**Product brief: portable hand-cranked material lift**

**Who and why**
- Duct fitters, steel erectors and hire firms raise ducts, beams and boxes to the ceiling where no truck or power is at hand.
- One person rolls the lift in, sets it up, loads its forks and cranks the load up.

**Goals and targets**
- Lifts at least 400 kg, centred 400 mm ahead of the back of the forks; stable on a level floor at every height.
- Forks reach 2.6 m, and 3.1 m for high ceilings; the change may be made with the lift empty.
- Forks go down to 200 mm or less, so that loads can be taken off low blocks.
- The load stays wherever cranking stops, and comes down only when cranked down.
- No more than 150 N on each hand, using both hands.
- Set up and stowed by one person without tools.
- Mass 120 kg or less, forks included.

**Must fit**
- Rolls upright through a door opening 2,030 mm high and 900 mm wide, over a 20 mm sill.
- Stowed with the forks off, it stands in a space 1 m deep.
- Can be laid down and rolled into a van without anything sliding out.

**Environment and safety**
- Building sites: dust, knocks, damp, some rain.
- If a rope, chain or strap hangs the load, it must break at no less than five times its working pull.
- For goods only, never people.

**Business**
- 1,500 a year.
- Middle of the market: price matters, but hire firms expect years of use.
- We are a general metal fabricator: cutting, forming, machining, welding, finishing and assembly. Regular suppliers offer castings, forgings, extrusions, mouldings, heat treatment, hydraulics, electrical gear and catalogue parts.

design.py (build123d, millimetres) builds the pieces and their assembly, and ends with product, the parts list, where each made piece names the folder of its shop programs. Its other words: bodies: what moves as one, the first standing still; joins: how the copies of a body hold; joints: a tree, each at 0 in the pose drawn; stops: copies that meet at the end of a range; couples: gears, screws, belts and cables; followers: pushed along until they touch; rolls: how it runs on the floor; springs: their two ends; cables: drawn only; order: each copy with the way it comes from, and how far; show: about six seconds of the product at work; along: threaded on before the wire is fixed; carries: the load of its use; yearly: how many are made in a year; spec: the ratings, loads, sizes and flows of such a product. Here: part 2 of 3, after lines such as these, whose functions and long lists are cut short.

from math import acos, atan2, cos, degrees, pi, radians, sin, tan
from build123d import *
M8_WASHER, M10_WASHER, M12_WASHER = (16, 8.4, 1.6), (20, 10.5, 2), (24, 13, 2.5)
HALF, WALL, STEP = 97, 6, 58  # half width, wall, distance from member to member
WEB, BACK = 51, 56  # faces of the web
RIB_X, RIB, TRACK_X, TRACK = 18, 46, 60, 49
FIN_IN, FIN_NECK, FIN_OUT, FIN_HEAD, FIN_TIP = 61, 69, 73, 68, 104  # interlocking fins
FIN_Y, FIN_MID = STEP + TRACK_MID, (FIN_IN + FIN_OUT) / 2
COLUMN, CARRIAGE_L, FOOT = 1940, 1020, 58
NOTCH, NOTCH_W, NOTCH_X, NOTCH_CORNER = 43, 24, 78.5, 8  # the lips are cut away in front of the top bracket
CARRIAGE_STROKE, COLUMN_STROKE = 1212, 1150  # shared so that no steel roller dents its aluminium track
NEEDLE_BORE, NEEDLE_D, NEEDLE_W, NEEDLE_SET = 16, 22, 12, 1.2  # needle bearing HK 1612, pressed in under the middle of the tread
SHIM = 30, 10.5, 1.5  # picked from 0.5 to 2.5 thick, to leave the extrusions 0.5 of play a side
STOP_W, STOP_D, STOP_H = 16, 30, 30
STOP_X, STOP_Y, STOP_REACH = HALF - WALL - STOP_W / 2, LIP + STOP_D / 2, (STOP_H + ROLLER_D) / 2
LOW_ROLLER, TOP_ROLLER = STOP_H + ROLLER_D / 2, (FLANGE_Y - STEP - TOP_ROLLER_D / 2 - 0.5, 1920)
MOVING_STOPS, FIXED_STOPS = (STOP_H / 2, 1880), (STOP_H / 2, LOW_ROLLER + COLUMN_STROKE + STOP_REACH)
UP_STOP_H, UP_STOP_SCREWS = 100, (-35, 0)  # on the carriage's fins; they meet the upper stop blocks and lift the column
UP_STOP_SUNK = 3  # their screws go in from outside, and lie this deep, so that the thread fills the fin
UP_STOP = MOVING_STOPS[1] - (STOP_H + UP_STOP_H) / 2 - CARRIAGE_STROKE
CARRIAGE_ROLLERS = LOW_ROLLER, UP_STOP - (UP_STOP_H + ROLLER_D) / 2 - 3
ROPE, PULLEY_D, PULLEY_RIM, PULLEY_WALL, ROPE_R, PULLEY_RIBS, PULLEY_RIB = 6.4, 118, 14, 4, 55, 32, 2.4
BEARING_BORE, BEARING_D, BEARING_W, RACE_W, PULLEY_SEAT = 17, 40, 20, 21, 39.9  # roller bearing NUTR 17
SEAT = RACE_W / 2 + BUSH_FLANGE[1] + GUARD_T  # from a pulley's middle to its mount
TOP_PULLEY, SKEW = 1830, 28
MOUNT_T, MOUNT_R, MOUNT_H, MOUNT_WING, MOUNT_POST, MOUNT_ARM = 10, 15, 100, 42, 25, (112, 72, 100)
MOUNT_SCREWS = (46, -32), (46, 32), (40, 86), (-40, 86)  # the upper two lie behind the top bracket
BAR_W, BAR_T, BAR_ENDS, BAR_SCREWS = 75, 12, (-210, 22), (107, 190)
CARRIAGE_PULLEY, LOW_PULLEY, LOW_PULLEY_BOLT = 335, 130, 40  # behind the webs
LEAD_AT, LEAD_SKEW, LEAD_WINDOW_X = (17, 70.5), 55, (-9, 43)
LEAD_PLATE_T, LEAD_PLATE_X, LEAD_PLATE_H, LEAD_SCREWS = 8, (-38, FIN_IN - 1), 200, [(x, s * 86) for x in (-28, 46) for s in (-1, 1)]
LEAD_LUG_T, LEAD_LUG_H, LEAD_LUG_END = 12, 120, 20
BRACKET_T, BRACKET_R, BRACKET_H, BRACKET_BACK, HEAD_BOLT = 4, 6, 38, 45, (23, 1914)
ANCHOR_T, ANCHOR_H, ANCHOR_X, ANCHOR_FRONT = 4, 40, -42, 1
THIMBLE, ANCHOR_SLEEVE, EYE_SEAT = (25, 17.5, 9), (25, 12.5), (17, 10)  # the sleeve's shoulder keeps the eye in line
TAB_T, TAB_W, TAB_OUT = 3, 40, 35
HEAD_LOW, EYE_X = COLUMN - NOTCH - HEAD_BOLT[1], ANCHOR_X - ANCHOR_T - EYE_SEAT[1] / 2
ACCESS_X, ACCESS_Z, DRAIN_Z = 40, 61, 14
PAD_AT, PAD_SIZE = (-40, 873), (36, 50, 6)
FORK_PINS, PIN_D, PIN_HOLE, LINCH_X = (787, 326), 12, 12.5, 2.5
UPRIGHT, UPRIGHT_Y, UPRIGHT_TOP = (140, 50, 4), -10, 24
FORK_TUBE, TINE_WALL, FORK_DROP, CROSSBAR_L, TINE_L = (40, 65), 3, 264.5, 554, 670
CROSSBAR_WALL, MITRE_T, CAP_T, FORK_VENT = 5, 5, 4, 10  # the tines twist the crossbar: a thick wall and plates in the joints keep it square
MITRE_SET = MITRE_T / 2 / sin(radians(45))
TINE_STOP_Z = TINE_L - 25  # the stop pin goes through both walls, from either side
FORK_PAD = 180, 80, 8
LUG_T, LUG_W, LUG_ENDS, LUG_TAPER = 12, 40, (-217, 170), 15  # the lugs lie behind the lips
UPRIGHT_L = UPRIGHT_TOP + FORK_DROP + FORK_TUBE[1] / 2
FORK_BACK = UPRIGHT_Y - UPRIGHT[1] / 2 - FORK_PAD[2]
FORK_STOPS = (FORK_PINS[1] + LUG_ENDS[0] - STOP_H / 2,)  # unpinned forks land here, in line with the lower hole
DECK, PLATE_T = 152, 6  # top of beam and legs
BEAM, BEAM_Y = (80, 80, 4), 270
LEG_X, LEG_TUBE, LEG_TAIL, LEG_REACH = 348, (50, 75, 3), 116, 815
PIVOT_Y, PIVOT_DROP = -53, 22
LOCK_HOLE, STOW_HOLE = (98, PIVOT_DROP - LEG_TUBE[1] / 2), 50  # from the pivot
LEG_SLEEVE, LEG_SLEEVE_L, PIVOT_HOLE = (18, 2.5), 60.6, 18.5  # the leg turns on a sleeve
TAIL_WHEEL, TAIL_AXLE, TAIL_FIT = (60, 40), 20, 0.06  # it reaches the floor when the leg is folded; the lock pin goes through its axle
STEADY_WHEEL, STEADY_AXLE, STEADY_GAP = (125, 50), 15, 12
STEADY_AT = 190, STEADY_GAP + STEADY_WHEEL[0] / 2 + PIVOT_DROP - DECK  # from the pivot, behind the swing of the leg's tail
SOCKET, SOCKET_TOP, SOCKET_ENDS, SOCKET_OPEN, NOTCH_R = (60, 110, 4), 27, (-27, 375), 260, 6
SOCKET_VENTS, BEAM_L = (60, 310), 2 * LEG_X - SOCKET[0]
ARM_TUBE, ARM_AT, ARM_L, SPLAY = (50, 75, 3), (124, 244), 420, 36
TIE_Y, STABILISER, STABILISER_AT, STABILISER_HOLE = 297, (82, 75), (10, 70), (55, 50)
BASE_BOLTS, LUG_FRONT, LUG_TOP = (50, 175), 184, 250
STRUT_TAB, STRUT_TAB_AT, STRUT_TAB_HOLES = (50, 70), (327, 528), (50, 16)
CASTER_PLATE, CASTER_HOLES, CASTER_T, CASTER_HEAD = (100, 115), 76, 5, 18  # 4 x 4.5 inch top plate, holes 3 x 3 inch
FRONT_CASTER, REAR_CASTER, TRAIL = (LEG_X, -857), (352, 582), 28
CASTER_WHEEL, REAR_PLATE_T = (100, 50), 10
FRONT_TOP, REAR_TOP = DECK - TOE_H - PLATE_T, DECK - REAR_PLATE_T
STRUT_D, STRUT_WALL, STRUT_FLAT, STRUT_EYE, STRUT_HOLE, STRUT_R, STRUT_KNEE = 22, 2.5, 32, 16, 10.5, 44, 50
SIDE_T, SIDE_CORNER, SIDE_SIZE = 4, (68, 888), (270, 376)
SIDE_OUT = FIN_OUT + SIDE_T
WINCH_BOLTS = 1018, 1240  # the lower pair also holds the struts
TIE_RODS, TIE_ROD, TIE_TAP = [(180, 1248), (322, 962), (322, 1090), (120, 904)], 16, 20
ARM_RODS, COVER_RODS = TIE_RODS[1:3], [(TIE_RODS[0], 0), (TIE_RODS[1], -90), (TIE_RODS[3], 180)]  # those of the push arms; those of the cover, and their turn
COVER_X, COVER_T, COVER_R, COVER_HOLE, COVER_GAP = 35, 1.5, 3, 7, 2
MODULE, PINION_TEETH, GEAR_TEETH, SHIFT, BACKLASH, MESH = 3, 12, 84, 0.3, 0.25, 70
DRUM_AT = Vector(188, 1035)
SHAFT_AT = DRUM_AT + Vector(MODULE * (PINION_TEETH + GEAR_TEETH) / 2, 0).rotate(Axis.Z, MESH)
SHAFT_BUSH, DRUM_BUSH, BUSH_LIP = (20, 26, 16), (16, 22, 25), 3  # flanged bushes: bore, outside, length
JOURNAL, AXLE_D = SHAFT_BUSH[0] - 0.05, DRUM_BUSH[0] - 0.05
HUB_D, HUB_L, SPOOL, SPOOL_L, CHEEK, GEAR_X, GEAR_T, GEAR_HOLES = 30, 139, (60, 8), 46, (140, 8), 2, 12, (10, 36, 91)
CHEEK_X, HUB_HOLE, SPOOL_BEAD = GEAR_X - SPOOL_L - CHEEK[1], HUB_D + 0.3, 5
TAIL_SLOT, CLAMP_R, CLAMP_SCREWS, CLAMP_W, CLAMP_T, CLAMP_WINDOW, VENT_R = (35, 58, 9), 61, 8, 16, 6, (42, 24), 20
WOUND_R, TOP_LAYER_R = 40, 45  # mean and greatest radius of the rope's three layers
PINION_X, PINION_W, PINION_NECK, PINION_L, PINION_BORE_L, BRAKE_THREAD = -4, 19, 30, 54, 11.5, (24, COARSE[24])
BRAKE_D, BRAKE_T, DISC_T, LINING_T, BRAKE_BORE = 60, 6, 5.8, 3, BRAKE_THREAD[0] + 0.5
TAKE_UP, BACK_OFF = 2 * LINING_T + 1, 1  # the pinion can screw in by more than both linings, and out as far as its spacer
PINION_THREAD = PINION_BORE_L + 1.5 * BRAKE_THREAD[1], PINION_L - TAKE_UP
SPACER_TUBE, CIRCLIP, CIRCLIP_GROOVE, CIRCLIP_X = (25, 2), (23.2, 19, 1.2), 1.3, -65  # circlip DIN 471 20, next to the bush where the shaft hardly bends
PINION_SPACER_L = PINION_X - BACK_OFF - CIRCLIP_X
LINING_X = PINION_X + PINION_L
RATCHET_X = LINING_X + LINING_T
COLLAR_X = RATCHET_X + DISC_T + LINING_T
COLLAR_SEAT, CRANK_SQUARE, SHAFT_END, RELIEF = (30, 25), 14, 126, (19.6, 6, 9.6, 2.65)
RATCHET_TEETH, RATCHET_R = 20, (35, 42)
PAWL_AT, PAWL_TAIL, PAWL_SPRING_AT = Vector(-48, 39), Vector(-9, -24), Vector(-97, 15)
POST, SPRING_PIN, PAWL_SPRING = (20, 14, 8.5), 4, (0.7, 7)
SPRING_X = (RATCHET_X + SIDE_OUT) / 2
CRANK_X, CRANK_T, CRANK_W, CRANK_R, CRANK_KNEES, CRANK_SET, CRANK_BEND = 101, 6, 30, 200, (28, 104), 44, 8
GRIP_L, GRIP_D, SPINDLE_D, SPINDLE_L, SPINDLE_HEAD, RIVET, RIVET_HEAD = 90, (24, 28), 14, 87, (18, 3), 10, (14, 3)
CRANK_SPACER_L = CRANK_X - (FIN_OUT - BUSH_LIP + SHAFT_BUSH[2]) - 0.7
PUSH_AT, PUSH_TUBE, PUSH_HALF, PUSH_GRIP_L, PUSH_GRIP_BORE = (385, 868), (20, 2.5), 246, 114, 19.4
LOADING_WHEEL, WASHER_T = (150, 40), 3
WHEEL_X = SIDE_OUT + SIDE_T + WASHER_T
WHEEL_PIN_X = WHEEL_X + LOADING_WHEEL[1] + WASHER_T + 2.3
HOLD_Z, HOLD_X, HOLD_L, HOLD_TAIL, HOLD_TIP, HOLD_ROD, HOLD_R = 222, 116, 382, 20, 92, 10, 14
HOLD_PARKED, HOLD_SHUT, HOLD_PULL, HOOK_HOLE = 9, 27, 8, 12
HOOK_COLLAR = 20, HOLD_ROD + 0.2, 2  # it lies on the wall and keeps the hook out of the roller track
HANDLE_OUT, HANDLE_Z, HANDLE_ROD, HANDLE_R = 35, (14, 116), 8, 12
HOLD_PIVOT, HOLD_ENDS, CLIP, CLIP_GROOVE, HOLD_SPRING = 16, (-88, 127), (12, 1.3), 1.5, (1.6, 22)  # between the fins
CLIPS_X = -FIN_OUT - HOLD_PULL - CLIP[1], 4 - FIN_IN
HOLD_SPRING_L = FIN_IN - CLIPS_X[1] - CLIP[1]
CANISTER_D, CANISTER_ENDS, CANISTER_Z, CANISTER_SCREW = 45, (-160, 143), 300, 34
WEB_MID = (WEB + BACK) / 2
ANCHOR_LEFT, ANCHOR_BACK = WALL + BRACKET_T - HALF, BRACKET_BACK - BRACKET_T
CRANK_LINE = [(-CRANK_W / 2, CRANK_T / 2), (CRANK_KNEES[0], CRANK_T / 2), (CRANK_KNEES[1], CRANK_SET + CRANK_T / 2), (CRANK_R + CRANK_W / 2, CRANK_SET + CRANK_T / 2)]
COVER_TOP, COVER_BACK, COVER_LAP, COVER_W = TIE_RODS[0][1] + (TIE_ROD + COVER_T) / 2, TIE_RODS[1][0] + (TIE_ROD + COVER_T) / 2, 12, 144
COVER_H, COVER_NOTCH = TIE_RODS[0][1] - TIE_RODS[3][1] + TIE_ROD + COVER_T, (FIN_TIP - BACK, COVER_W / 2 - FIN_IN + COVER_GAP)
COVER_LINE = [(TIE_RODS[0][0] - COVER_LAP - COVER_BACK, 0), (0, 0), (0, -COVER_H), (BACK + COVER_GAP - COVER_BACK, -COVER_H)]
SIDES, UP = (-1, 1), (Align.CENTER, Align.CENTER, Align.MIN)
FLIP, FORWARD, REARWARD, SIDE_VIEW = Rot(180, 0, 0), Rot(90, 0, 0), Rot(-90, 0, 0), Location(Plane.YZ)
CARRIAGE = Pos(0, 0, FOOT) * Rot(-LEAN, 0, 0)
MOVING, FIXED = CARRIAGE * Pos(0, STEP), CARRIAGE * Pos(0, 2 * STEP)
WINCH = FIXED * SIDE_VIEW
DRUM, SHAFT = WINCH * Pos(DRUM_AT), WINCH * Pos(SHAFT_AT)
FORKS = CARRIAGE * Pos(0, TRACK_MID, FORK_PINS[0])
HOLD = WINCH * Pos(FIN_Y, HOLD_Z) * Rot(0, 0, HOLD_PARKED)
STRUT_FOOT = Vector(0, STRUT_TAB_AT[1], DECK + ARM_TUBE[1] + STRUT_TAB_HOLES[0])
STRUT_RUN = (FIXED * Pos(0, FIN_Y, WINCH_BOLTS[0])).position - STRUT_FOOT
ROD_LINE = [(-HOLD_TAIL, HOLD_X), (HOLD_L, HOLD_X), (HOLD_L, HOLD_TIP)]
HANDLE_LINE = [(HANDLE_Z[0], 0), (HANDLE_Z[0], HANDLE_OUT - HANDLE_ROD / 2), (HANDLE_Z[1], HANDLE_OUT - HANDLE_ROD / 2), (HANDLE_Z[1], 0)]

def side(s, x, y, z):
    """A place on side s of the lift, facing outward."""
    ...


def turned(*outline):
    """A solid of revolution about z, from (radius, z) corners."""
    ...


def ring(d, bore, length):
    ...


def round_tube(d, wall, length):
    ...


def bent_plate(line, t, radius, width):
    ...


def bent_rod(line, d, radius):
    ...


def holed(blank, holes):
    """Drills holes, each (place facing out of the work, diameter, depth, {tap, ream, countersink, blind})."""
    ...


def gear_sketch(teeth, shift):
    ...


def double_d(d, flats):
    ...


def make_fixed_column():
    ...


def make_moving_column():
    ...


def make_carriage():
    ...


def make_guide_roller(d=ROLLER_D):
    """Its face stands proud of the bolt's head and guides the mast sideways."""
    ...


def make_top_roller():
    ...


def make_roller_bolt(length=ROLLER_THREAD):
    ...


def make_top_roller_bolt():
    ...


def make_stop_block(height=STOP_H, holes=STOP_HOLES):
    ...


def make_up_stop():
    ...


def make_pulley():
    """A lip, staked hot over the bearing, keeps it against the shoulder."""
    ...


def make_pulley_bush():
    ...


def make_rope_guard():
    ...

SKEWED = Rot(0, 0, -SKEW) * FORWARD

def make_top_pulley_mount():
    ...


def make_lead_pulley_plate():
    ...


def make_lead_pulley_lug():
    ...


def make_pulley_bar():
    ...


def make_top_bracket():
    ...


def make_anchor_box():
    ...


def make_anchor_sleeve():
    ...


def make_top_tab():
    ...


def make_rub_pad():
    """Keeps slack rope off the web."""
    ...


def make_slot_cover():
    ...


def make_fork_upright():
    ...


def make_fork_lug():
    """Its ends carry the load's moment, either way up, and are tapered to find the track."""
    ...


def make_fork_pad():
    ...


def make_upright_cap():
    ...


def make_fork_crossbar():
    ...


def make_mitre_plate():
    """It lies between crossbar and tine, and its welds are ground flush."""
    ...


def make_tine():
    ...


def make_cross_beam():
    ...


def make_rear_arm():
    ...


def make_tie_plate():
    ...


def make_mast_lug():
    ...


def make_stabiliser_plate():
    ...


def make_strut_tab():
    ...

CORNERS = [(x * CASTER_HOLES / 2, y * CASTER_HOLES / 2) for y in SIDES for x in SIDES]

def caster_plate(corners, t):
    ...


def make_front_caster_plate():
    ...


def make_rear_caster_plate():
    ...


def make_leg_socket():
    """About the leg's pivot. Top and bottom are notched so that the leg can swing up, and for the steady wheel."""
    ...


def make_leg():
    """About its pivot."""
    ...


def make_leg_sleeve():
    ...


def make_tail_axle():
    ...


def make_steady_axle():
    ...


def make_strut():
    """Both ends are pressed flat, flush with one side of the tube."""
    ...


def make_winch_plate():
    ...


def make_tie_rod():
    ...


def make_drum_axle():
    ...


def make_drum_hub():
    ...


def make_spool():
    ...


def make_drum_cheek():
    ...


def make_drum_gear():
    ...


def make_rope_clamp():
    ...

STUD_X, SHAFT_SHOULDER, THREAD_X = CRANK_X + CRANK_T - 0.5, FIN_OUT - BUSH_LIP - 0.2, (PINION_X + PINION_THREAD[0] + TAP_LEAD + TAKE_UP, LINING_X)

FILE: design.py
SHAFT_FLATS = (-CRANK_X - CRANK_T / 2, CRANK_SQUARE, 4), (COLLAR_X + DISC_T - BRAKE_T / 2, COLLAR_SEAT[1], 2), (CRANK_X + CRANK_T / 2, CRANK_SQUARE, 4)

def make_drive_shaft():
    stud = [(STUD_X, JOURNAL), (STUD_X, RELIEF[2]), (STUD_X + RELIEF[3], RELIEF[2]), (STUD_X + RELIEF[3], 12), (SHAFT_END - 1, 12), (SHAFT_END, 10), (SHAFT_END, 0)]
    d, end = BRAKE_THREAD[0], THREAD_X[1]
    middle = [(THREAD_X[0], JOURNAL), (THREAD_X[0] + 2, d), (end - RELIEF[1], d), (end - RELIEF[1], RELIEF[0]), (end, RELIEF[0]), (end, d),
              (COLLAR_X + 0.2, d), (COLLAR_X + 0.2, COLLAR_SEAT[0]), (SHAFT_SHOULDER, COLLAR_SEAT[0]), (SHAFT_SHOULDER, JOURNAL)]
    with BuildPart() as p:
        add(turned(*[(d / 2, z) for z, d in [(-z, d) for z, d in reversed(stud)] + middle + stud]))
        add(Pos(0, 0, CIRCLIP_X - CIRCLIP_GROOVE) * ring(*CIRCLIP[:2], CIRCLIP_GROOVE), mode=Mode.SUBTRACT)
        for z, flats, count in SHAFT_FLATS:
            with Locations((0, 0, z)), PolarLocations(flats / 2 + 5, count):
                Box(10, 30, BRAKE_T, mode=Mode.SUBTRACT)
    return p.part


def make_pinion():
    """It rides on the shaft's journal and thread; its flange presses the brake, and is counterbored to follow the linings' wear."""
    with BuildPart() as p:
        extrude(gear_sketch(PINION_TEETH, SHIFT), PINION_W, dir=(0, 0, 1))
        Cylinder(PINION_NECK / 2, PINION_L, align=UP)
        with Locations((0, 0, PINION_L - BRAKE_T)):
            Cylinder(BRAKE_D / 2, BRAKE_T, align=UP)
        Hole(SHAFT_BUSH[0] / 2)
        with Locations((0, 0, PINION_L)):
            Hole((BRAKE_THREAD[0] - BRAKE_THREAD[1]) / 2, PINION_L - PINION_BORE_L)
            CounterBoreHole(BRAKE_THREAD[0] / 2, BRAKE_BORE / 2, TAKE_UP, PINION_L - PINION_THREAD[0])
    return p.part


def make_pinion_spacer():
    return round_tube(*SPACER_TUBE, PINION_SPACER_L)


def make_brake_collar():
    with BuildPart() as p:
        with BuildSketch():
            Circle(BRAKE_D / 2)
            add(double_d(COLLAR_SEAT[0] + 0.2, COLLAR_SEAT[1] + 0.2), rotation=90, mode=Mode.SUBTRACT)
        extrude(amount=DISC_T)
    return p.part


def make_friction_washer():
    return ring(BRAKE_D, BRAKE_BORE, LINING_T)


def make_ratchet_wheel():
    with BuildPart() as p:
        with BuildSketch() as s:
            Polygon(*[Vector(0, r).rotate(Axis.Z, 360 * i / RATCHET_TEETH + a) for i in range(RATCHET_TEETH)
                      for r, a in [(RATCHET_R[1], -1.5), (RATCHET_R[1], 0), (RATCHET_R[0], 0)]], align=None)
            fillet(s.vertices().sort_by_distance((0, 0, 0))[:RATCHET_TEETH], 0.6)
            Circle(BRAKE_BORE / 2, mode=Mode.SUBTRACT)
        extrude(amount=DISC_T)
    return p.part


PAWL_HOLES = [(Pos(PAWL_TAIL) * Pos(0, 0, BRAKE_T), SPRING_PIN, BRAKE_T, {})]


def make_pawl():
    """Its nose lies flat on a tooth, whose thrust runs through the pivot."""
    nose = Vector(-0.03, RATCHET_R[0]) - PAWL_AT
    with BuildPart() as p:
        with BuildSketch() as s:
            Polygon(nose, nose + (0, 8), (36, 12), (-13, 13), PAWL_TAIL + (-8, -7), PAWL_TAIL + (6, -7), (14, -5), (34, 3.5), align=None)
            fillet(s.vertices().sort_by(Axis.X)[:-2], 6)
            fillet(s.vertices().sort_by(Axis.X)[-2:], 0.8)
            Circle(POST[1] / 2 + 0.15, mode=Mode.SUBTRACT)
        extrude(amount=BRAKE_T)
    return holed(p.part, PAWL_HOLES)


POST_ENDS = RATCHET_X + BRAKE_T + 0.2 - FIN_OUT, RATCHET_X - 0.2 - FIN_OUT


def make_pawl_post():
    (big, small, bore), (step, end) = POST, POST_ENDS
    return turned((bore / 2, 0), (big / 2, 0), (big / 2, -step), (small / 2, -step), (small / 2, -end), (bore / 2, -end))


PAWL_SPRING_L = (PAWL_AT + PAWL_TAIL - PAWL_SPRING_AT).length - SPRING_PIN


def make_pawl_spring():
    return round_tube(PAWL_SPRING[1], PAWL_SPRING[0], PAWL_SPRING_L)


COVER_SCREWS = [Pos(at) * Rot(0, 0, turn) * Pos(0, TIE_ROD / 2 + COVER_T, s * COVER_X) * REARWARD for at, turn in COVER_RODS for s in SIDES]


def make_winch_cover():
    """Its floor runs under the drum's gear, and on between the fins to the mast's web."""
    with BuildPart() as p:
        add(bent_plate(COVER_LINE, COVER_T, COVER_R, COVER_W))
        with Locations([(*COVER_LINE[3], s * COVER_W / 2) for s in SIDES]):
            Box(2 * COVER_NOTCH[0], 2 * COVER_T, 2 * COVER_NOTCH[1], mode=Mode.SUBTRACT)
        with Locations([Pos(-COVER_BACK, -COVER_TOP) * at for at in COVER_SCREWS]):
            Hole(COVER_HOLE / 2, 2 * COVER_T)
    return p.part


def crank_sketch(centres):
    with BuildSketch() as s:
        SlotCenterPoint((centres / 2, 0), (0, 0), CRANK_W)
        Rectangle(CRANK_SQUARE + 0.2, CRANK_SQUARE + 0.2, mode=Mode.SUBTRACT)
        with Locations((centres, 0)):
            Circle(RIVET / 2 + 0.1, mode=Mode.SUBTRACT)
    return s.sketch


def make_crank():
    with BuildPart() as p:
        add(bent_plate(CRANK_LINE, CRANK_T, CRANK_BEND, CRANK_W))
        with BuildSketch(Plane.XZ):
            add(crank_sketch(CRANK_R))
        extrude(amount=-CRANK_SET - CRANK_T, mode=Mode.INTERSECT)
    return p.part


def make_crank_spacer():
    return round_tube(*SPACER_TUBE, CRANK_SPACER_L)

def make_grip_spindle():
    top = SPINDLE_L + SPINDLE_HEAD[1]
    return turned((0, -CRANK_T - RIVET_HEAD[1]), (RIVET / 2, -CRANK_T - RIVET_HEAD[1]), (RIVET_HEAD[0] / 2, -CRANK_T), (RIVET / 2, -CRANK_T), (RIVET / 2, 0),
                  (SPINDLE_D / 2, 0), (SPINDLE_D / 2, SPINDLE_L), (SPINDLE_HEAD[0] / 2, SPINDLE_L), (SPINDLE_HEAD[0] / 2, top), (0, top))


def make_crank_grip():
    (end, belly), bore, recess = GRIP_D, SPINDLE_D / 2 + 0.15, SPINDLE_HEAD[0] / 2 + 0.5
    with BuildPart() as p:
        with BuildSketch(Plane.XZ):
            with BuildLine():
                Polyline((end / 2, GRIP_L), (recess + 0.1, GRIP_L), (recess, SPINDLE_L - 1), (bore + 0.45, SPINDLE_L - 1), (bore, GRIP_L / 2), (bore + 0.45, 0), (end / 2, 0))
                for z in 0, GRIP_L:
                    ThreePointArc((end / 2, z), ((end + belly) / 4 + 0.25, z / 2 + GRIP_L / 4), (belly / 2, GRIP_L / 2))
            make_face()
        revolve(axis=Axis.Z)
    return p.part

# Push bar
PUSH_HOLES = [(Pos(0, PUSH_TUBE[0] / 2, PUSH_HALF + s * WHEEL_PIN_X) * REARWARD, 4, PUSH_TUBE[0], {}) for s in SIDES]


def make_push_bar():
    return holed(round_tube(*PUSH_TUBE, 2 * PUSH_HALF), PUSH_HOLES)


def make_push_arm():  # welded to the bar on its inner face
    with BuildPart() as p:
        with BuildSketch():
            Polygon(*ARM_RODS, PUSH_AT, align=None)
            offset(amount=20)
            with Locations(ARM_RODS):
                Circle(5.25, mode=Mode.SUBTRACT)
            with Locations(PUSH_AT):
                Circle(PUSH_TUBE[0] / 2 + 0.15, mode=Mode.SUBTRACT)
        extrude(amount=SIDE_T, dir=(0, 0, 1))
    return p.part


def make_push_grip():
    bore = PUSH_GRIP_BORE / 2
    with BuildPart() as p:
        with BuildSketch(Plane.XZ):
            with BuildLine():
                Polyline((13.5, PUSH_GRIP_L - 6), (13, PUSH_GRIP_L), (0, PUSH_GRIP_L), (0, PUSH_GRIP_L - 4), (bore, PUSH_GRIP_L - 4), (bore, 0), (12, 0))
                Spline((12, 0), (12.2, 15), (13.5, 55), (12, 95), (13.5, PUSH_GRIP_L - 6))
            make_face()
        revolve(axis=Axis.Z)
    return p.part


# Hold-down bar
PIVOT_HOLES = [(Pos(0, HOLD_PIVOT / 2, HOLD_X) * REARWARD, HOLD_ROD + 0.2, HOLD_PIVOT, {})]


def make_hold_down_rod():
    return bent_rod(ROD_LINE, HOLD_ROD, HOLD_R)


def make_hold_down_handle():
    return bent_rod(HANDLE_LINE, HANDLE_ROD, HANDLE_R)


def make_hook_collar():
    return ring(*HOOK_COLLAR)


def make_hold_down_pivot():
    with BuildPart() as p:
        with Locations((0, 0, HOLD_ENDS[0])):
            Cylinder(HOLD_PIVOT / 2, HOLD_ENDS[1] - HOLD_ENDS[0], align=UP)
        with Locations([(0, 0, x + (CLIP[1] - CLIP_GROOVE) / 2) for x in CLIPS_X]):
            add(ring(HOLD_PIVOT, CLIP[0], CLIP_GROOVE), mode=Mode.SUBTRACT)
    return holed(p.part, PIVOT_HOLES)


def make_hold_down_spring():
    return round_tube(HOLD_SPRING[1], HOLD_SPRING[0], HOLD_SPRING_L)


# Bought parts
HEXAGON = {8: (13, 5.3, 6.8, 9.2), 10: (16, 6.4, 8.4, 11.4), 12: (18, 7.5, 10.8, 14.4)}  # across flats, head, nut, lock nut
BUTTON = {6: (10.5, 3.3), 8: (14, 4.4), 10: (17.5, 5.5), 12: (21, 6.6)}


def hexagon(flats, height):
    with BuildPart() as p:
        with BuildSketch():
            RegularPolygon(flats / 2, 6, major_radius=False)
        extrude(amount=height)
        add(turned((0, 0), (flats / 2, 0), (0.6 * flats, 0.08 * flats), (0.6 * flats, height - 0.08 * flats), (flats / 2, height), (0, height)), mode=Mode.INTERSECT)
    return p.part


def rod(d, length):
    return turned((0, 0), (0, -length), (d / 2 - 0.6, -length), (d / 2, 0.6 - length), (d / 2, 0))


def bolt(d, length):
    return hexagon(*HEXAGON[d][:2]) + rod(d, length)


def lock_nut(d):
    flats, _, nut, top = HEXAGON[d]
    return hexagon(flats, nut) + turned((0, nut), (0.47 * flats, nut), (0.4 * flats, top), (0, top)) - Cylinder(d / 2, 3 * top)


def key_socket(d, top):
    return Pos(0, 0, top) * extrude(RegularPolygon(0.31 * d, 6, major_radius=False), -0.35 * d)


def button_screw(d, length):
    head, top = BUTTON[d]
    return turned((0, 0), (head / 2, 0), (head / 2, 0.15 * top), (0.45 * head, 0.4 * top), (0.22 * head, top), (0, top)) + rod(d, length) - key_socket(d, top)


def sunk_screw(d, length):
    return turned((0, 0), (0, -1.12 * d + 0.02), (1.12 * d - 0.02, 0)) + rod(d, length) - key_socket(d, 0)


def e_clip():
    return ring(23, *CLIP) - Pos(10, 0) * Box(20, 10.4, 5)


def circlip():
    return Pos(-0.5, 0) * Cylinder(CIRCLIP[0] / 2, CIRCLIP[2], align=UP) - Cylinder(CIRCLIP[1] / 2, 5) - Pos(10, 0) * Box(20, 2, 5)


def flanged_bush(bore, d, length):
    return turned((bore / 2, 0), (d / 2 + 3, 0), (d / 2 + 3, BUSH_LIP), (d / 2 + 0.02, BUSH_LIP), (d / 2 + 0.02, length), (bore / 2, length))


def spring_pin():
    """Its ridges bite in the hole, and its neck keeps the spring's hook."""
    return Cylinder(SPRING_PIN / 2, 18, align=UP) + Cylinder(SPRING_PIN / 2 + 0.04, 8, align=UP) - Pos(0, 0, SPRING_X - RATCHET_X - 0.6) * ring(SPRING_PIN + 1, 2.8, 1.2)


def leg_pin():
    return rod(PIN_D, 78) + Cylinder(8, 7, align=UP) + Pos(0, 0, 4) * Rot(0, -20, 0) * Pos(21, 0) * Torus(20, 1.3)


def fork_pin():
    handle = Cylinder(7, 38, align=UP) + side(1, 0, 0, 33) * Cylinder(4, 36)
    return handle + rod(PIN_D, 2 * HALF + 8) - side(1, 0, 0, -2 * HALF - LINCH_X) * Cylinder(2, PIN_D)


def linch_pin():
    return Pos(0, 0, 6.5) * rod(3.9, 46) + Pos(0, 0, 11) * Box(4, 8, 10)


def tine_stop():
    """Its handle keeps round loads on the tine, and its balls catch under the lower wall."""
    return rod(PIN_D, 78) + Cylinder(8, 38, align=UP) + side(1, 0, 0, 33) * Cylinder(4, 36)


def wheel(d, width, bore):
    with BuildPart() as p:
        with BuildSketch(Plane.XZ) as s:
            Polygon((bore / 2, 0), (d / 4, 0), (d / 4, 2), (d / 2 - 12, 2), (d / 2, 6), (d / 2, width - 6), (d / 2 - 12, width - 2), (d / 4, width - 2), (d / 4, width), (bore / 2, width), align=None)
            fillet(s.vertices().group_by(Axis.X)[-1], 10)
        revolve(axis=Axis.Z)
    return p.part


def caster_top():
    return Pos(0, 0, -CASTER_T) * (caster_plate(CORNERS, CASTER_T) + Pos(0, 0, -5) * Cylinder(35, 5, align=UP))


def caster_fork(top, d, width, brake=False):
    """About the top of its plate; the wheel trails toward -y."""
    axle, inner = d / 2 - top, width / 2 + 3
    with BuildPart() as p:
        with BuildSketch(Plane.YZ):
            Polygon((-26, -CASTER_HEAD + 4), (-28, -CASTER_HEAD - 8), (-TRAIL - 14, axle), (-TRAIL - 8, axle - 13), (-TRAIL + 10, axle - 13), (26, -CASTER_HEAD - 8), (26, -CASTER_HEAD + 4), align=None)
        extrude(amount=inner + 4, both=True)
        with Locations((0, 0, -CASTER_HEAD)):
            Box(2 * inner, 200, 200, align=(Align.CENTER, Align.CENTER, Align.MAX), mode=Mode.SUBTRACT)
            Cylinder(37, CASTER_HEAD - CASTER_T - 5, align=UP)
        with Locations(side(-1, inner + 4, -TRAIL, axle)):
            add(hexagon(16, 6.4) + rod(10, 2 * inner + 21))
        with Locations(side(1, inner + 4, -TRAIL, axle)):
            add(hexagon(16, 9))
        with Locations(side(1, 0, -TRAIL, axle)):
            Cylinder(8, 2 * inner)
        if brake:
            with Locations((inner + 5, -TRAIL - 20, axle + 16)):
                Box(6, 70, 4)
    return p.part


def canister():
    with BuildPart() as p:
        with Locations((0, 0, CANISTER_ENDS[0])):
            Cylinder(CANISTER_D / 2, CANISTER_ENDS[1] - CANISTER_ENDS[0], align=UP)
            Cylinder(CANISTER_D / 2 - 2, CANISTER_ENDS[1] - CANISTER_ENDS[0] - 2, align=UP, mode=Mode.SUBTRACT)
        with Locations([(-CANISTER_D / 2, CANISTER_SCREW / 2 - 2, s * FIN_MID) for s in SIDES]):
            Box(4, CANISTER_SCREW + 24, 20)
        with Locations([side(1, -CANISTER_D / 2, CANISTER_SCREW, s * FIN_MID) for s in SIDES]):
            Hole(3.3, 3)
    return p.part


def canister_cap():
    r = CANISTER_D / 2
    return turned((0, -6), (r + 1, -6), (r + 2, -5), (r + 2, 8), (r, 8), (r, 0), (0, 0))


def rope_eye():
    thimble = Pos(0, 0, -THIMBLE[2] / 2) * ring(*THIMBLE)
    return thimble + Torus(THIMBLE[1] / 2 + 1 + ROPE / 2, ROPE / 2) + Pos(0, -32) * FORWARD * Cylinder(6, 27) + Pos(0, -17) * FORWARD * Cylinder(ROPE / 2 - 0.4, 7)


def rope_coil():
    """The four dead turns, and the tail that slants through the cheek's slot to the clamp."""
    r, z = (SPOOL[0] + ROPE) / 2, CHEEK[1] + SPOOL_BEAD + ROPE / 2
    with BuildPart() as p:
        with BuildSketch(Plane.XZ):
            with Locations([(r, z + i * (ROPE - 0.2)) for i in range(4)]):
                Circle(ROPE / 2)
        revolve(axis=Axis.Z)
        add(SIDE_VIEW * bent_rod([(r, z), (r + z + ROPE / 2, -ROPE / 2), (CHEEK[0] / 2, -ROPE / 2)], ROPE - 0.02, 2.5 * ROPE))
    return p.part


# Places that the assembly and the joints share
LEAD_PLATE, TOP_MOUNT = FIXED * Pos(0, BACK + LEAD_PLATE_T, TOP_PULLEY) * FORWARD, MOVING * Pos(0, WEB_MID, TOP_PULLEY)
BARS = [MOVING * Pos(0, BACK, LOW_PULLEY) * REARWARD, CARRIAGE * Pos(0, BACK, CARRIAGE_PULLEY) * REARWARD * Rot(0, 0, 180)]
PULLEYS = [FIXED * Pos(*LEAD_AT, TOP_PULLEY) * Rot(0, 0, -LEAD_SKEW) * FORWARD, TOP_MOUNT * SKEWED,
           *[bar * Pos(0, 0, BAR_T + SEAT) * Rot(0, 0, turn) for bar, turn in zip(BARS, (0, 180))]]
ROLLERS = ([member * side(s, FIN_OUT + SHIM[2], FIN_Y, z) for member, heights in [(MOVING, [LOW_ROLLER]), (CARRIAGE, CARRIAGE_ROLLERS)] for s in SIDES for z in heights]
           + [FIXED * side(s, HALF - WALL - SHIM[2], *TOP_ROLLER) * FLIP for s in SIDES])
STOPS = [(member, s, z) for member, heights in [(FIXED, FIXED_STOPS), (MOVING, MOVING_STOPS), (CARRIAGE, FORK_STOPS)] for s in SIDES for z in heights]
TINES = [FORKS * Pos(s * CROSSBAR_L / 2, FORK_BACK - FORK_TUBE[0] / 2, -FORK_DROP) * FORWARD * Rot(0, 0, 90 - 90 * s) for s in SIDES]
TINE_STOPS = [FORKS * Pos(s * CROSSBAR_L / 2, FORK_BACK - FORK_TUBE[0] / 2 - TINE_STOP_Z, FORK_TUBE[1] / 2 - FORK_DROP) for s in SIDES]
PIVOTS = [Pos(s * LEG_X, PIVOT_Y, DECK - PIVOT_DROP) for s in SIDES]
ARMS = [Pos(s * ARM_AT[0], ARM_AT[1], DECK) * Rot(0, 0, -s * SPLAY) for s in SIDES]
CASTERS = [Pos(s * x, y, top) for (x, y), top in [(FRONT_CASTER, FRONT_TOP), (REAR_CASTER, REAR_TOP)] for s in SIDES]
SWIVELS = [c * Rot(0, 0, turn) for c, turn in zip(CASTERS, (0, 0, 180, 180))]
WHEELS = [c * side(1, 0, -TRAIL, CASTER_WHEEL[0] / 2 - c.position.Z) for c in SWIVELS]
CASTER_BOLTS = ([c * Pos(x, y) for c in CASTERS[:2] for x, y in CORNERS] + [c * Pos(s * x, y) for s, c in zip(SIDES, CASTERS[2:]) for x, y in CORNERS[1:]])
CASTER_SCREWS = [c * Pos(s * CORNERS[0][0], CORNERS[0][1], -CASTER_T) * FLIP for s, c in zip(SIDES, CASTERS[2:])]
CRANKS = [FIXED * Location(Plane((s * CRANK_X, SHAFT_AT.X, SHAFT_AT.Y), x_dir=(0, 0, s), z_dir=(0, 1, 0))) for s in SIDES]
GRIPS = [crank * Pos(CRANK_R, CRANK_SET + CRANK_T) * REARWARD for crank in CRANKS]
PAWL = SHAFT * Pos(PAWL_AT)


def winch_side(s, x, place):
    return FIXED * side(s, x, *tuple(place)[:2])


if __name__ == "__main__":
    nut8, nut10, nut12 = lock_nut(8), lock_nut(10), lock_nut(12)
    roller, roller_bolt, stop, pulley, guard, strut = make_guide_roller(), make_roller_bolt(), make_stop_block(), make_pulley(), make_rope_guard(), make_strut()
    bolt8, bolt10, stop_screw = bolt(8, 25), bolt(10, 25), sunk_screw(8, 20)
    caster_wheel = Pos(0, 0, -CASTER_WHEEL[1] / 2 - 2.5) * wheel(CASTER_WHEEL[0], CASTER_WHEEL[1] + 5, 16.2)
    assembly = Compound(children=[
        FIXED * make_fixed_column(),  # Fixed column-1
        MOVING * make_moving_column(),  # Moving column-1
        CARRIAGE * make_carriage(),  # Carriage-1
        *[at * FLIP * ring(*SHIM) for at in ROLLERS],  # Roller shim
        *[at * Pos(0, 0, 0.1) * roller for at in ROLLERS[:6]],  # Guide roller
        *[at * Pos(0, 0, 0.1) * make_top_roller() for at in ROLLERS[6:]],  # Top roller
        *[at * Pos(0, 0, 0.1 + NEEDLE_SET) * ring(NEEDLE_D, NEEDLE_BORE, NEEDLE_W) for at in ROLLERS],  # Needle bearing
        *[at * roller_bolt for at in ROLLERS[:6]],  # Roller bolt
        *[at * make_top_roller_bolt() for at in ROLLERS[6:]],  # Top roller bolt
        *[FIXED * side(s, HALF, *TOP_ROLLER) * ring(*M10_WASHER) for s in SIDES],  # Top roller washer
        *[FIXED * side(s, HALF + M10_WASHER[2], *TOP_ROLLER) * nut10 for s in SIDES],  # Top roller nut
        *[member * Pos(s * STOP_X, STOP_Y, z) * stop for member, s, z in STOPS],  # Stop block
        *[member * side(s, HALF, STOP_Y, z) * stop_screw for member, s, z in STOPS],  # Stop screw
        *[CARRIAGE * Pos(s * (FIN_OUT + STOP_W / 2), FIN_Y, UP_STOP) * Rot(0, 0, 90 - 90 * s) * make_up_stop() for s in SIDES],  # Up stop
        *[CARRIAGE * side(s, FIN_OUT + STOP_W - UP_STOP_SUNK, FIN_Y, UP_STOP + z) * sunk_screw(8, 25) for s in SIDES for z in UP_STOP_SCREWS],  # Up stop screw
        LEAD_PLATE * make_lead_pulley_plate(),  # Lead pulley plate-1
        PULLEYS[0] * Pos(0, 0, -SEAT - LEAD_LUG_T / 2) * make_lead_pulley_lug(),  # Lead pulley lug-1
        TOP_MOUNT * make_top_pulley_mount(),  # Top pulley mount-1
        *[member * Pos(x, WEB, TOP_PULLEY + z) * FORWARD * button_screw(10, 16) for member, screws in [(FIXED, LEAD_SCREWS), (MOVING, MOUNT_SCREWS)] for x, z in screws],  # Mount screw
        *[at * make_pulley_bar() for at in BARS],  # Pulley bar
        *[at * Pos(0, -y, RIB - BACK) * FLIP * sunk_screw(10, 20) for at in BARS for y in BAR_SCREWS],  # Bar screw
        *[at * Pos(0, 0, -SEAT) * guard for at in PULLEYS],  # Rope guard
        *[at * Pos(0, 0, -RACE_W / 2) * make_pulley_bush() for at in PULLEYS],  # Pulley bush
        *[at * pulley for at in PULLEYS],  # Pulley
        *[at * Pos(0, 0, -RACE_W / 2) * ring(28.8, BEARING_BORE, RACE_W) for at in PULLEYS],  # Bearing inner ring
        *[at * Pos(0, 0, -BEARING_W / 2) * ring(BEARING_D, 29, BEARING_W) for at in PULLEYS],  # Bearing outer ring
        *[at * Pos(0, 0, RACE_W / 2) * ring(*M12_WASHER) for at in PULLEYS[:2]],  # Pulley washer
        PULLEYS[0] * Pos(0, 0, RACE_W / 2 + M12_WASHER[2]) * bolt(12, 40),  # Lead pulley bolt-1
        PULLEYS[1] * Pos(0, 0, RACE_W / 2 + M12_WASHER[2]) * bolt(12, 55),  # Top pulley bolt-1
        PULLEYS[1] * Pos(0, 0, -SEAT - MOUNT_T) * FLIP * nut12,  # Top pulley nut-1
        *[at * Pos(0, 0, RACE_W / 2) * button_screw(12, LOW_PULLEY_BOLT) for at in PULLEYS[2:]],  # Low pulley bolt
        MOVING * Pos(0, 0, COLUMN - NOTCH + BRACKET_H / 2) * make_top_bracket(),  # Top bracket-1
        MOVING * Pos(0, 0, COLUMN - ANCHOR_H / 2) * make_anchor_box(),  # Anchor box-1

        MOVING * side(1, ANCHOR_LEFT + ANCHOR_T, *HEAD_BOLT) * make_anchor_sleeve(),  # Anchor sleeve-1
        MOVING * Pos(EYE_X, *HEAD_BOLT) * SIDE_VIEW * rope_eye(),  # Rope eye-1
        *[MOVING * Pos(s * HALF, *HEAD_BOLT) * Rot(0, 0, 90 - 90 * s) * FORWARD * make_top_tab() for s in SIDES],  # Top tab
        MOVING * side(-1, HALF + 20, *HEAD_BOLT) * rod(12, 90),  # Anchor stud-1
        MOVING * side(1, HALF - WALL - BRACKET_T, *HEAD_BOLT) * FLIP * bolt(12, 30),  # Bracket bolt-1
        *[MOVING * side(s, x, *HEAD_BOLT) * nut12 for s, x in [(-1, HALF + TAB_T), (1, HALF + TAB_T), (1, ANCHOR_X)]],  # Bracket nut
        MOVING * Pos(PAD_AT[0], WEB, PAD_AT[1]) * FORWARD * make_rub_pad(),  # Rub pad-1
        MOVING * Pos(PAD_AT[0], WEB - PAD_SIZE[2], PAD_AT[1]) * FORWARD * button_screw(10, 25),  # Pad screw-1
        MOVING * Pos(PAD_AT[0], BACK, PAD_AT[1]) * REARWARD * nut10,  # Pad nut-1

        CARRIAGE * Pos(-ACCESS_X, WEB, ACCESS_Z) * FORWARD * make_slot_cover(),  # Slot cover-1
        CARRIAGE * Pos(-ACCESS_X, WEB - COVER_T, ACCESS_Z) * FORWARD * button_screw(8, 16),  # Slot cover screw-1
        CARRIAGE * Pos(-ACCESS_X, BACK, ACCESS_Z) * REARWARD * nut8,  # Slot cover nut-1
        FORKS * Pos(0, UPRIGHT_Y, UPRIGHT_TOP - UPRIGHT_L) * make_fork_upright(),  # Fork upright-1
        FORKS * Pos(0, UPRIGHT_Y, UPRIGHT_TOP - UPRIGHT_L - CAP_T) * make_upright_cap(),  # Upright cap-1
        *[FORKS * Pos(x, 0) * SIDE_VIEW * make_fork_lug() for x in (-UPRIGHT[0] / 2 - LUG_T, UPRIGHT[0] / 2)],  # Fork lug
        FORKS * Pos(0, FORK_BACK + FORK_PAD[2], -FORK_DROP) * FORWARD * make_fork_pad(),  # Fork pad-1
        FORKS * Pos(-CROSSBAR_L / 2, FORK_BACK - FORK_TUBE[0] / 2, -FORK_DROP) * SIDE_VIEW * make_fork_crossbar(),  # Fork crossbar-1
        *[at * Pos(0, 0, MITRE_SET) * Rot(0, 225, 0) * make_mitre_plate() for at in TINES],  # Mitre plate
        *[at * make_tine() for at in TINES],  # Tine
        *[at * tine_stop() for at in TINE_STOPS],  # Tine stop
        FORKS * side(-1, HALF, 0, 0) * fork_pin(),  # Fork pin-1
        FORKS * Pos(HALF + LINCH_X, 0) * linch_pin(),  # Linch pin-1
        Pos(-BEAM_L / 2, BEAM_Y, DECK - BEAM[1] / 2) * SIDE_VIEW * make_cross_beam(),  # Cross beam-1
        *[at * Pos(0, ARM_L, ARM_TUBE[1] / 2) * FORWARD * make_rear_arm() for at in ARMS],  # Rear arm
        Pos(0, TIE_Y, DECK) * make_tie_plate(),  # Tie plate-1
        *[Pos(x, 0) * SIDE_VIEW * make_mast_lug() for x in (-FIN_OUT - PLATE_T, FIN_OUT)],  # Mast lug
        *[at * Pos(s * ARM_TUBE[0] / 2, y + s * PLATE_T / 2) * Rot(0, 0, 90 - 90 * s) * FORWARD * make_stabiliser_plate() for s, at in zip(SIDES, ARMS) for y in STABILISER_AT],  # Stabiliser plate
        *[Pos(s * STRUT_TAB_AT[0], STRUT_TAB_AT[1], DECK + ARM_TUBE[1]) * Rot(0, 0, 90 - 90 * s) * SIDE_VIEW * make_strut_tab() for s in SIDES],  # Strut tab
        *[at * make_leg_socket() for at in PIVOTS],  # Leg socket
        *[at * Pos(0, 0, REAR_PLATE_T / 2) * Rot(0, 90 - 90 * s, 0) * Pos(0, 0, -REAR_PLATE_T / 2) * make_rear_caster_plate() for s, at in zip(SIDES, CASTERS[2:])],  # Rear caster plate
        *[FIXED * side(s, FIN_OUT + PLATE_T, FIN_Y, z) * bolt(12, 35) for s in SIDES for z in BASE_BOLTS],  # Base bolt
        *[FIXED * side(s, FIN_IN, FIN_Y, z) * FLIP * nut12 for s in SIDES for z in BASE_BOLTS],  # Base nut
        *[at * side(-s, -SOCKET[0] / 2, *STEADY_AT) * make_steady_axle() for s, at in zip(SIDES, PIVOTS)],  # Steady axle
        *[at * side(1, -STEADY_WHEEL[1] / 2, *STEADY_AT) * wheel(*STEADY_WHEEL, STEADY_AXLE + 0.4) for at in PIVOTS],  # Steady wheel
        *[at * make_leg() for at in PIVOTS],  # Leg
        *[at * make_front_caster_plate() for at in CASTERS[:2]],  # Front caster plate
        *[at * side(1, -LEG_TUBE[0] / 2, *LOCK_HOLE) * make_tail_axle() for at in PIVOTS],  # Tail axle
        *[at * side(1, -(TAIL_WHEEL[1] + WASHER_T) / 2, *LOCK_HOLE) * wheel(*TAIL_WHEEL, TAIL_AXLE + 0.4) for at in PIVOTS],  # Tail wheel
        *[at * side(1, LEG_TUBE[0] / 2 - LEG_TUBE[2] - WASHER_T, *LOCK_HOLE) * ring(37, 21, WASHER_T) for at in PIVOTS],  # Tail washer
        *[at * side(1, -LEG_SLEEVE_L / 2, 0, 0) * make_leg_sleeve() for at in PIVOTS],  # Leg sleeve
        *[at * side(s, LEG_SLEEVE_L / 2, 0, 0) * ring(*M12_WASHER) for s, at in zip(SIDES, PIVOTS)],  # Leg washer
        *[at * side(s, LEG_SLEEVE_L / 2 + M12_WASHER[2], 0, 0) * bolt(12, 80) for s, at in zip(SIDES, PIVOTS)],  # Leg bolt
        *[at * side(-s, LEG_SLEEVE_L / 2, 0, 0) * nut12 for s, at in zip(SIDES, PIVOTS)],  # Leg nut
        *[at * side(s, SOCKET[0] / 2, *LOCK_HOLE) * Rot(0, 0, 90 + 90 * s) * leg_pin() for s, at in zip(SIDES, PIVOTS)],  # Leg pin
        *[at * caster_top() for at in CASTERS[:2]],  # Front caster top
        *[at * caster_fork(FRONT_TOP, *CASTER_WHEEL) for at in SWIVELS[:2]],  # Front caster fork
        *[at * caster_wheel for at in WHEELS[:2]],  # Front caster wheel
        *[at * caster_top() for at in CASTERS[2:]],  # Rear caster top
        *[at * caster_fork(REAR_TOP, *CASTER_WHEEL, brake=True) for at in SWIVELS[2:]],  # Rear caster fork
        *[at * caster_wheel for at in WHEELS[2:]],  # Rear caster wheel
        *[at * Pos(0, 0, PLATE_T if n < 8 else REAR_PLATE_T) * bolt8 for n, at in enumerate(CASTER_BOLTS)],  # Caster bolt
        *[at * Pos(0, 0, -CASTER_T) * FLIP * nut8 for at in CASTER_BOLTS],  # Caster nut
        *[at * ring(*M8_WASHER) for at in CASTER_SCREWS],  # Caster washer
        *[at * Pos(0, 0, M8_WASHER[2]) * bolt(8, 16) for at in CASTER_SCREWS],  # Caster screw
        *[Location(Plane(STRUT_FOOT + (s * (STRUT_TAB_AT[0] - STRUT_D / 2), 0, 0), (-s, 0, 0), STRUT_RUN)) * strut for s in SIDES],  # Strut
        *[Pos(STRUT_FOOT) * side(s, STRUT_TAB_AT[0] + PLATE_T, 0, 0) * bolt10 for s in SIDES],  # Strut bolt
        *[Pos(STRUT_FOOT) * side(s, STRUT_TAB_AT[0] - 2 * STRUT_WALL, 0, 0) * FLIP * nut10 for s in SIDES],  # Strut nut
        *[side(s, STRUT_TAB_AT[0] + PLATE_T, STRUT_TAB_AT[1], DECK + ARM_TUBE[1] + STRUT_TAB_HOLES[1]) * bolt(8, 35) for s in SIDES],  # Strap bolt
        *[side(s, STRUT_TAB_AT[0], STRUT_TAB_AT[1], DECK + ARM_TUBE[1] + STRUT_TAB_HOLES[1]) * FLIP * nut8 for s in SIDES],  # Strap nut
        *[WINCH * Pos(0, 0, x) * make_winch_plate() for x in (-SIDE_OUT, FIN_OUT)],  # Winch plate
        *[winch_side(s, SIDE_OUT + under, (FIN_Y, z)) * bolt(10, 35) for s in SIDES for z, under in zip(WINCH_BOLTS, (2 * STRUT_WALL, 0))],  # Winch bolt
        *[winch_side(s, FIN_IN, (FIN_Y, z)) * FLIP * nut10 for s in SIDES for z in WINCH_BOLTS],  # Winch nut
        *[WINCH * Pos(at) * Rot(0, 0, turn) * make_tie_rod() for at, turn in zip(TIE_RODS, (0, -90, 0, 180))],  # Tie rod
        DRUM * make_drum_axle(),  # Drum axle-1
        *[winch_side(s, SIDE_OUT, at) * bolt(10, 20) for s in SIDES for at in (TIE_RODS[0], DRUM_AT, TIE_RODS[3])],  # Frame screw
        *[winch_side(s, SIDE_OUT + SIDE_T, at) * bolt10 for s in SIDES for at in ARM_RODS],  # Arm screw
        *[winch_side(s, FIN_OUT - BUSH_LIP, SHAFT_AT) * flanged_bush(*SHAFT_BUSH) for s in SIDES],  # Shaft bush
        *[winch_side(s, HUB_L / 2 + BUSH_LIP, DRUM_AT) * FLIP * flanged_bush(*DRUM_BUSH) for s in SIDES],  # Drum bush
        DRUM * Pos(0, 0, -HUB_L / 2) * make_drum_hub(),  # Drum hub-1
        DRUM * Pos(0, 0, GEAR_X - SPOOL_L) * make_spool(),  # Spool-1
        DRUM * Pos(0, 0, CHEEK_X) * make_drum_cheek(),  # Drum cheek-1
        DRUM * Pos(0, 0, GEAR_X) * Rot(0, 0, MESH) * make_drum_gear(),  # Drum gear-1
        DRUM * Pos(0, 0, CHEEK_X) * rope_coil(),  # Rope coil-1
        DRUM * Pos(0, CLAMP_R, CHEEK_X - ROPE - CLAMP_T) * make_rope_clamp(),  # Rope clamp-1
        *[DRUM * Pos(s * CLAMP_SCREWS, CLAMP_R, CHEEK_X - ROPE - CLAMP_T) * FLIP * button_screw(6, 20) for s in SIDES],  # Clamp screw
        SHAFT * make_drive_shaft(),  # Drive shaft-1
        SHAFT * Pos(0, 0, PINION_X) * Rot(0, 0, MESH + 180 / PINION_TEETH) * make_pinion(),  # Pinion-1
        SHAFT * Pos(0, 0, CIRCLIP_X + BACK_OFF / 2) * make_pinion_spacer(),  # Pinion spacer-1
        SHAFT * Pos(0, 0, CIRCLIP_X - CIRCLIP[2]) * circlip(),  # Pinion clip-1
        *[SHAFT * Pos(0, 0, x) * make_friction_washer() for x in (LINING_X, RATCHET_X + DISC_T)],  # Friction washer
        SHAFT * Pos(0, 0, RATCHET_X) * make_ratchet_wheel(),  # Ratchet wheel-1
        SHAFT * Pos(0, 0, COLLAR_X) * make_brake_collar(),  # Brake collar-1
        PAWL * Pos(0, 0, RATCHET_X) * make_pawl(),  # Pawl-1
        PAWL * Pos(0, 0, FIN_OUT) * FLIP * make_pawl_post(),  # Pawl post-1
        PAWL * Pos(0, 0, FIN_OUT + POST_ENDS[1] - M8_WASHER[2]) * ring(*M8_WASHER),  # Pawl washer-1
        PAWL * Pos(0, 0, FIN_OUT + POST_ENDS[1] - M8_WASHER[2]) * FLIP * bolt(8, 40),  # Pawl bolt-1
        PAWL * Pos(0, 0, SIDE_OUT) * nut8,  # Pawl nut-1
        *[at * spring_pin() for at in (PAWL * Pos(PAWL_TAIL) * Pos(0, 0, RATCHET_X), SHAFT * Pos(PAWL_SPRING_AT) * Pos(0, 0, SIDE_OUT) * FLIP)],  # Spring pin
        SHAFT * Pos(PAWL_SPRING_AT) * side(1, SPRING_PIN / 2, 0, SPRING_X) * make_pawl_spring(),  # Pawl spring-1
        WINCH * Pos(COVER_BACK, COVER_TOP) * make_winch_cover(),  # Winch cover-1
        *[WINCH * at * button_screw(6, 12) for at in COVER_SCREWS],  # Cover screw
        *[winch_side(s, CRANK_X - CRANK_SPACER_L, SHAFT_AT) * make_crank_spacer() for s in SIDES],  # Crank spacer
        *[at * make_crank() for at in CRANKS],  # Crank
        *[winch_side(s, CRANK_X + CRANK_T, SHAFT_AT) * ring(*M12_WASHER) for s in SIDES],  # Crank washer
        *[winch_side(s, CRANK_X + CRANK_T + M12_WASHER[2], SHAFT_AT) * nut12 for s in SIDES],  # Crank nut
        *[at * make_grip_spindle() for at in GRIPS],  # Grip spindle
        *[at * Pos(0, 0, 0.5) * make_crank_grip() for at in GRIPS],  # Crank grip
        WINCH * Pos(*PUSH_AT, -PUSH_HALF) * make_push_bar(),  # Push bar-1
        *[WINCH * Pos(0, 0, x) * make_push_arm() for x in (-SIDE_OUT - SIDE_T, SIDE_OUT)],  # Push arm
        *[winch_side(s, WHEEL_X + 0.15, PUSH_AT) * wheel(*LOADING_WHEEL, PUSH_TUBE[0] + 0.4) for s in SIDES],  # Loading wheel
        *[winch_side(s, x, PUSH_AT) * ring(37, 21, WASHER_T) for s in SIDES for x in (WHEEL_X - WASHER_T, WHEEL_PIN_X - 2 - WASHER_T)],  # Wheel washer
        *[FIXED * Pos(s * WHEEL_PIN_X, PUSH_AT[0], PUSH_AT[1] + 16) * rod(4.05, 32) for s in SIDES],  # Wheel pin
        *[winch_side(s, PUSH_HALF + 4 - PUSH_GRIP_L, PUSH_AT) * make_push_grip() for s in SIDES],  # Push grip

        HOLD * make_hold_down_pivot(),  # Hold-down pivot-1
        HOLD * SIDE_VIEW * make_hold_down_rod(),  # Hold-down rod-1
        HOLD * Pos(0, 0, HOLD_X + HOLD_ROD / 2) * SIDE_VIEW * make_hold_down_handle(),  # Hold-down handle-1
        HOLD * Pos(0, HOLD_L, HALF) * make_hook_collar(),  # Hook collar-1
        *[HOLD * Pos(0, 0, x) * Rot(0, 0, 180 - HOLD_PARKED) * e_clip() for x in CLIPS_X],  # Pivot clip
        HOLD * Pos(0, 0, CLIPS_X[1] + CLIP[1]) * make_hold_down_spring(),  # Hold-down spring-1
        WINCH * Pos(FIN_TIP + CANISTER_D / 2 + 2, CANISTER_Z) * canister(),  # Canister-1
        WINCH * Pos(FIN_TIP + CANISTER_D / 2 + 2, CANISTER_Z, CANISTER_ENDS[0]) * canister_cap(),  # Canister cap-1
        *[FIXED * Pos(s * FIN_MID, FIN_TIP + 4, CANISTER_Z + CANISTER_SCREW) * REARWARD * button_screw(6, 16) for s in SIDES],  # Canister screw
    ])


def copies(name, *numbers):
    return [f"{name}-{n}" for n in numbers or [1]]


def span(name, first, last):
    return copies(name, *range(first, last + 1))


def point(place):
    return list(place.position)


def way(place, local=(0, 0, 1)):
    return list((place * Pos(*local)).position - place.position)


def put(names, direction, travel):
    return {"put": names, "from": list(direction), "travel": travel}


def turn_in(names, *moves):
    return {"put": names, "path": [[a * travel for a in direction] for direction, travel in moves]}


def first(name, n=1):
    return {"put": copies(name, n)}

def group(name, steps, direction=None, travel=0):
    return [{"group": name, "steps": steps}, put(["@" + name], direction, travel) if direction else {"put": ["@" + name]}]


def both(name, travel, each=1, start=1, outside=1):
    """Steps that put the left copies in from the left and the right ones from the right (outside = -1: from within)."""
    return [put(span(name, start + i * each, start + i * each + each - 1), (s * outside, 0, 0), travel) for i, s in enumerate(SIDES)]


def hinge(name, on, at, **more):
    return {"name": name, "type": "hinge", "on": on, "moves": name, "at": point(at), "axis": way(at), **more}


RIGHT, LEFT, ABOVE, BELOW, AHEAD, BEHIND = (1, 0, 0), (-1, 0, 0), (0, 0, 1), (0, 0, -1), (0, -1, 0), (0, 1, 0)
MAST_UP, MAST_DOWN, MAST_FRONT, MAST_BACK = (way(FIXED, d) for d in (ABOVE, BELOW, AHEAD, BEHIND))
HANDS = "left", "right"
CASTER_NAMES = [(f"{end} {hand}", end.title(), n) for end in ("front", "rear") for n, hand in enumerate(HANDS, 1)]
LIFT = CARRIAGE_STROKE + COLUMN_STROKE
ROPE_RUN = 2 * CARRIAGE_STROKE + COLUMN_STROKE  # two parts of rope lift the carriage, then one lifts the column
CRANKING = -360 * round(ROPE_RUN / (2 * pi * WOUND_R) * GEAR_TEETH / PINION_TEETH, 1)
LOWERING = 360 * 15
LIFT_PER_DEGREE = -LIFT / CRANKING * GEAR_TEETH / PINION_TEETH
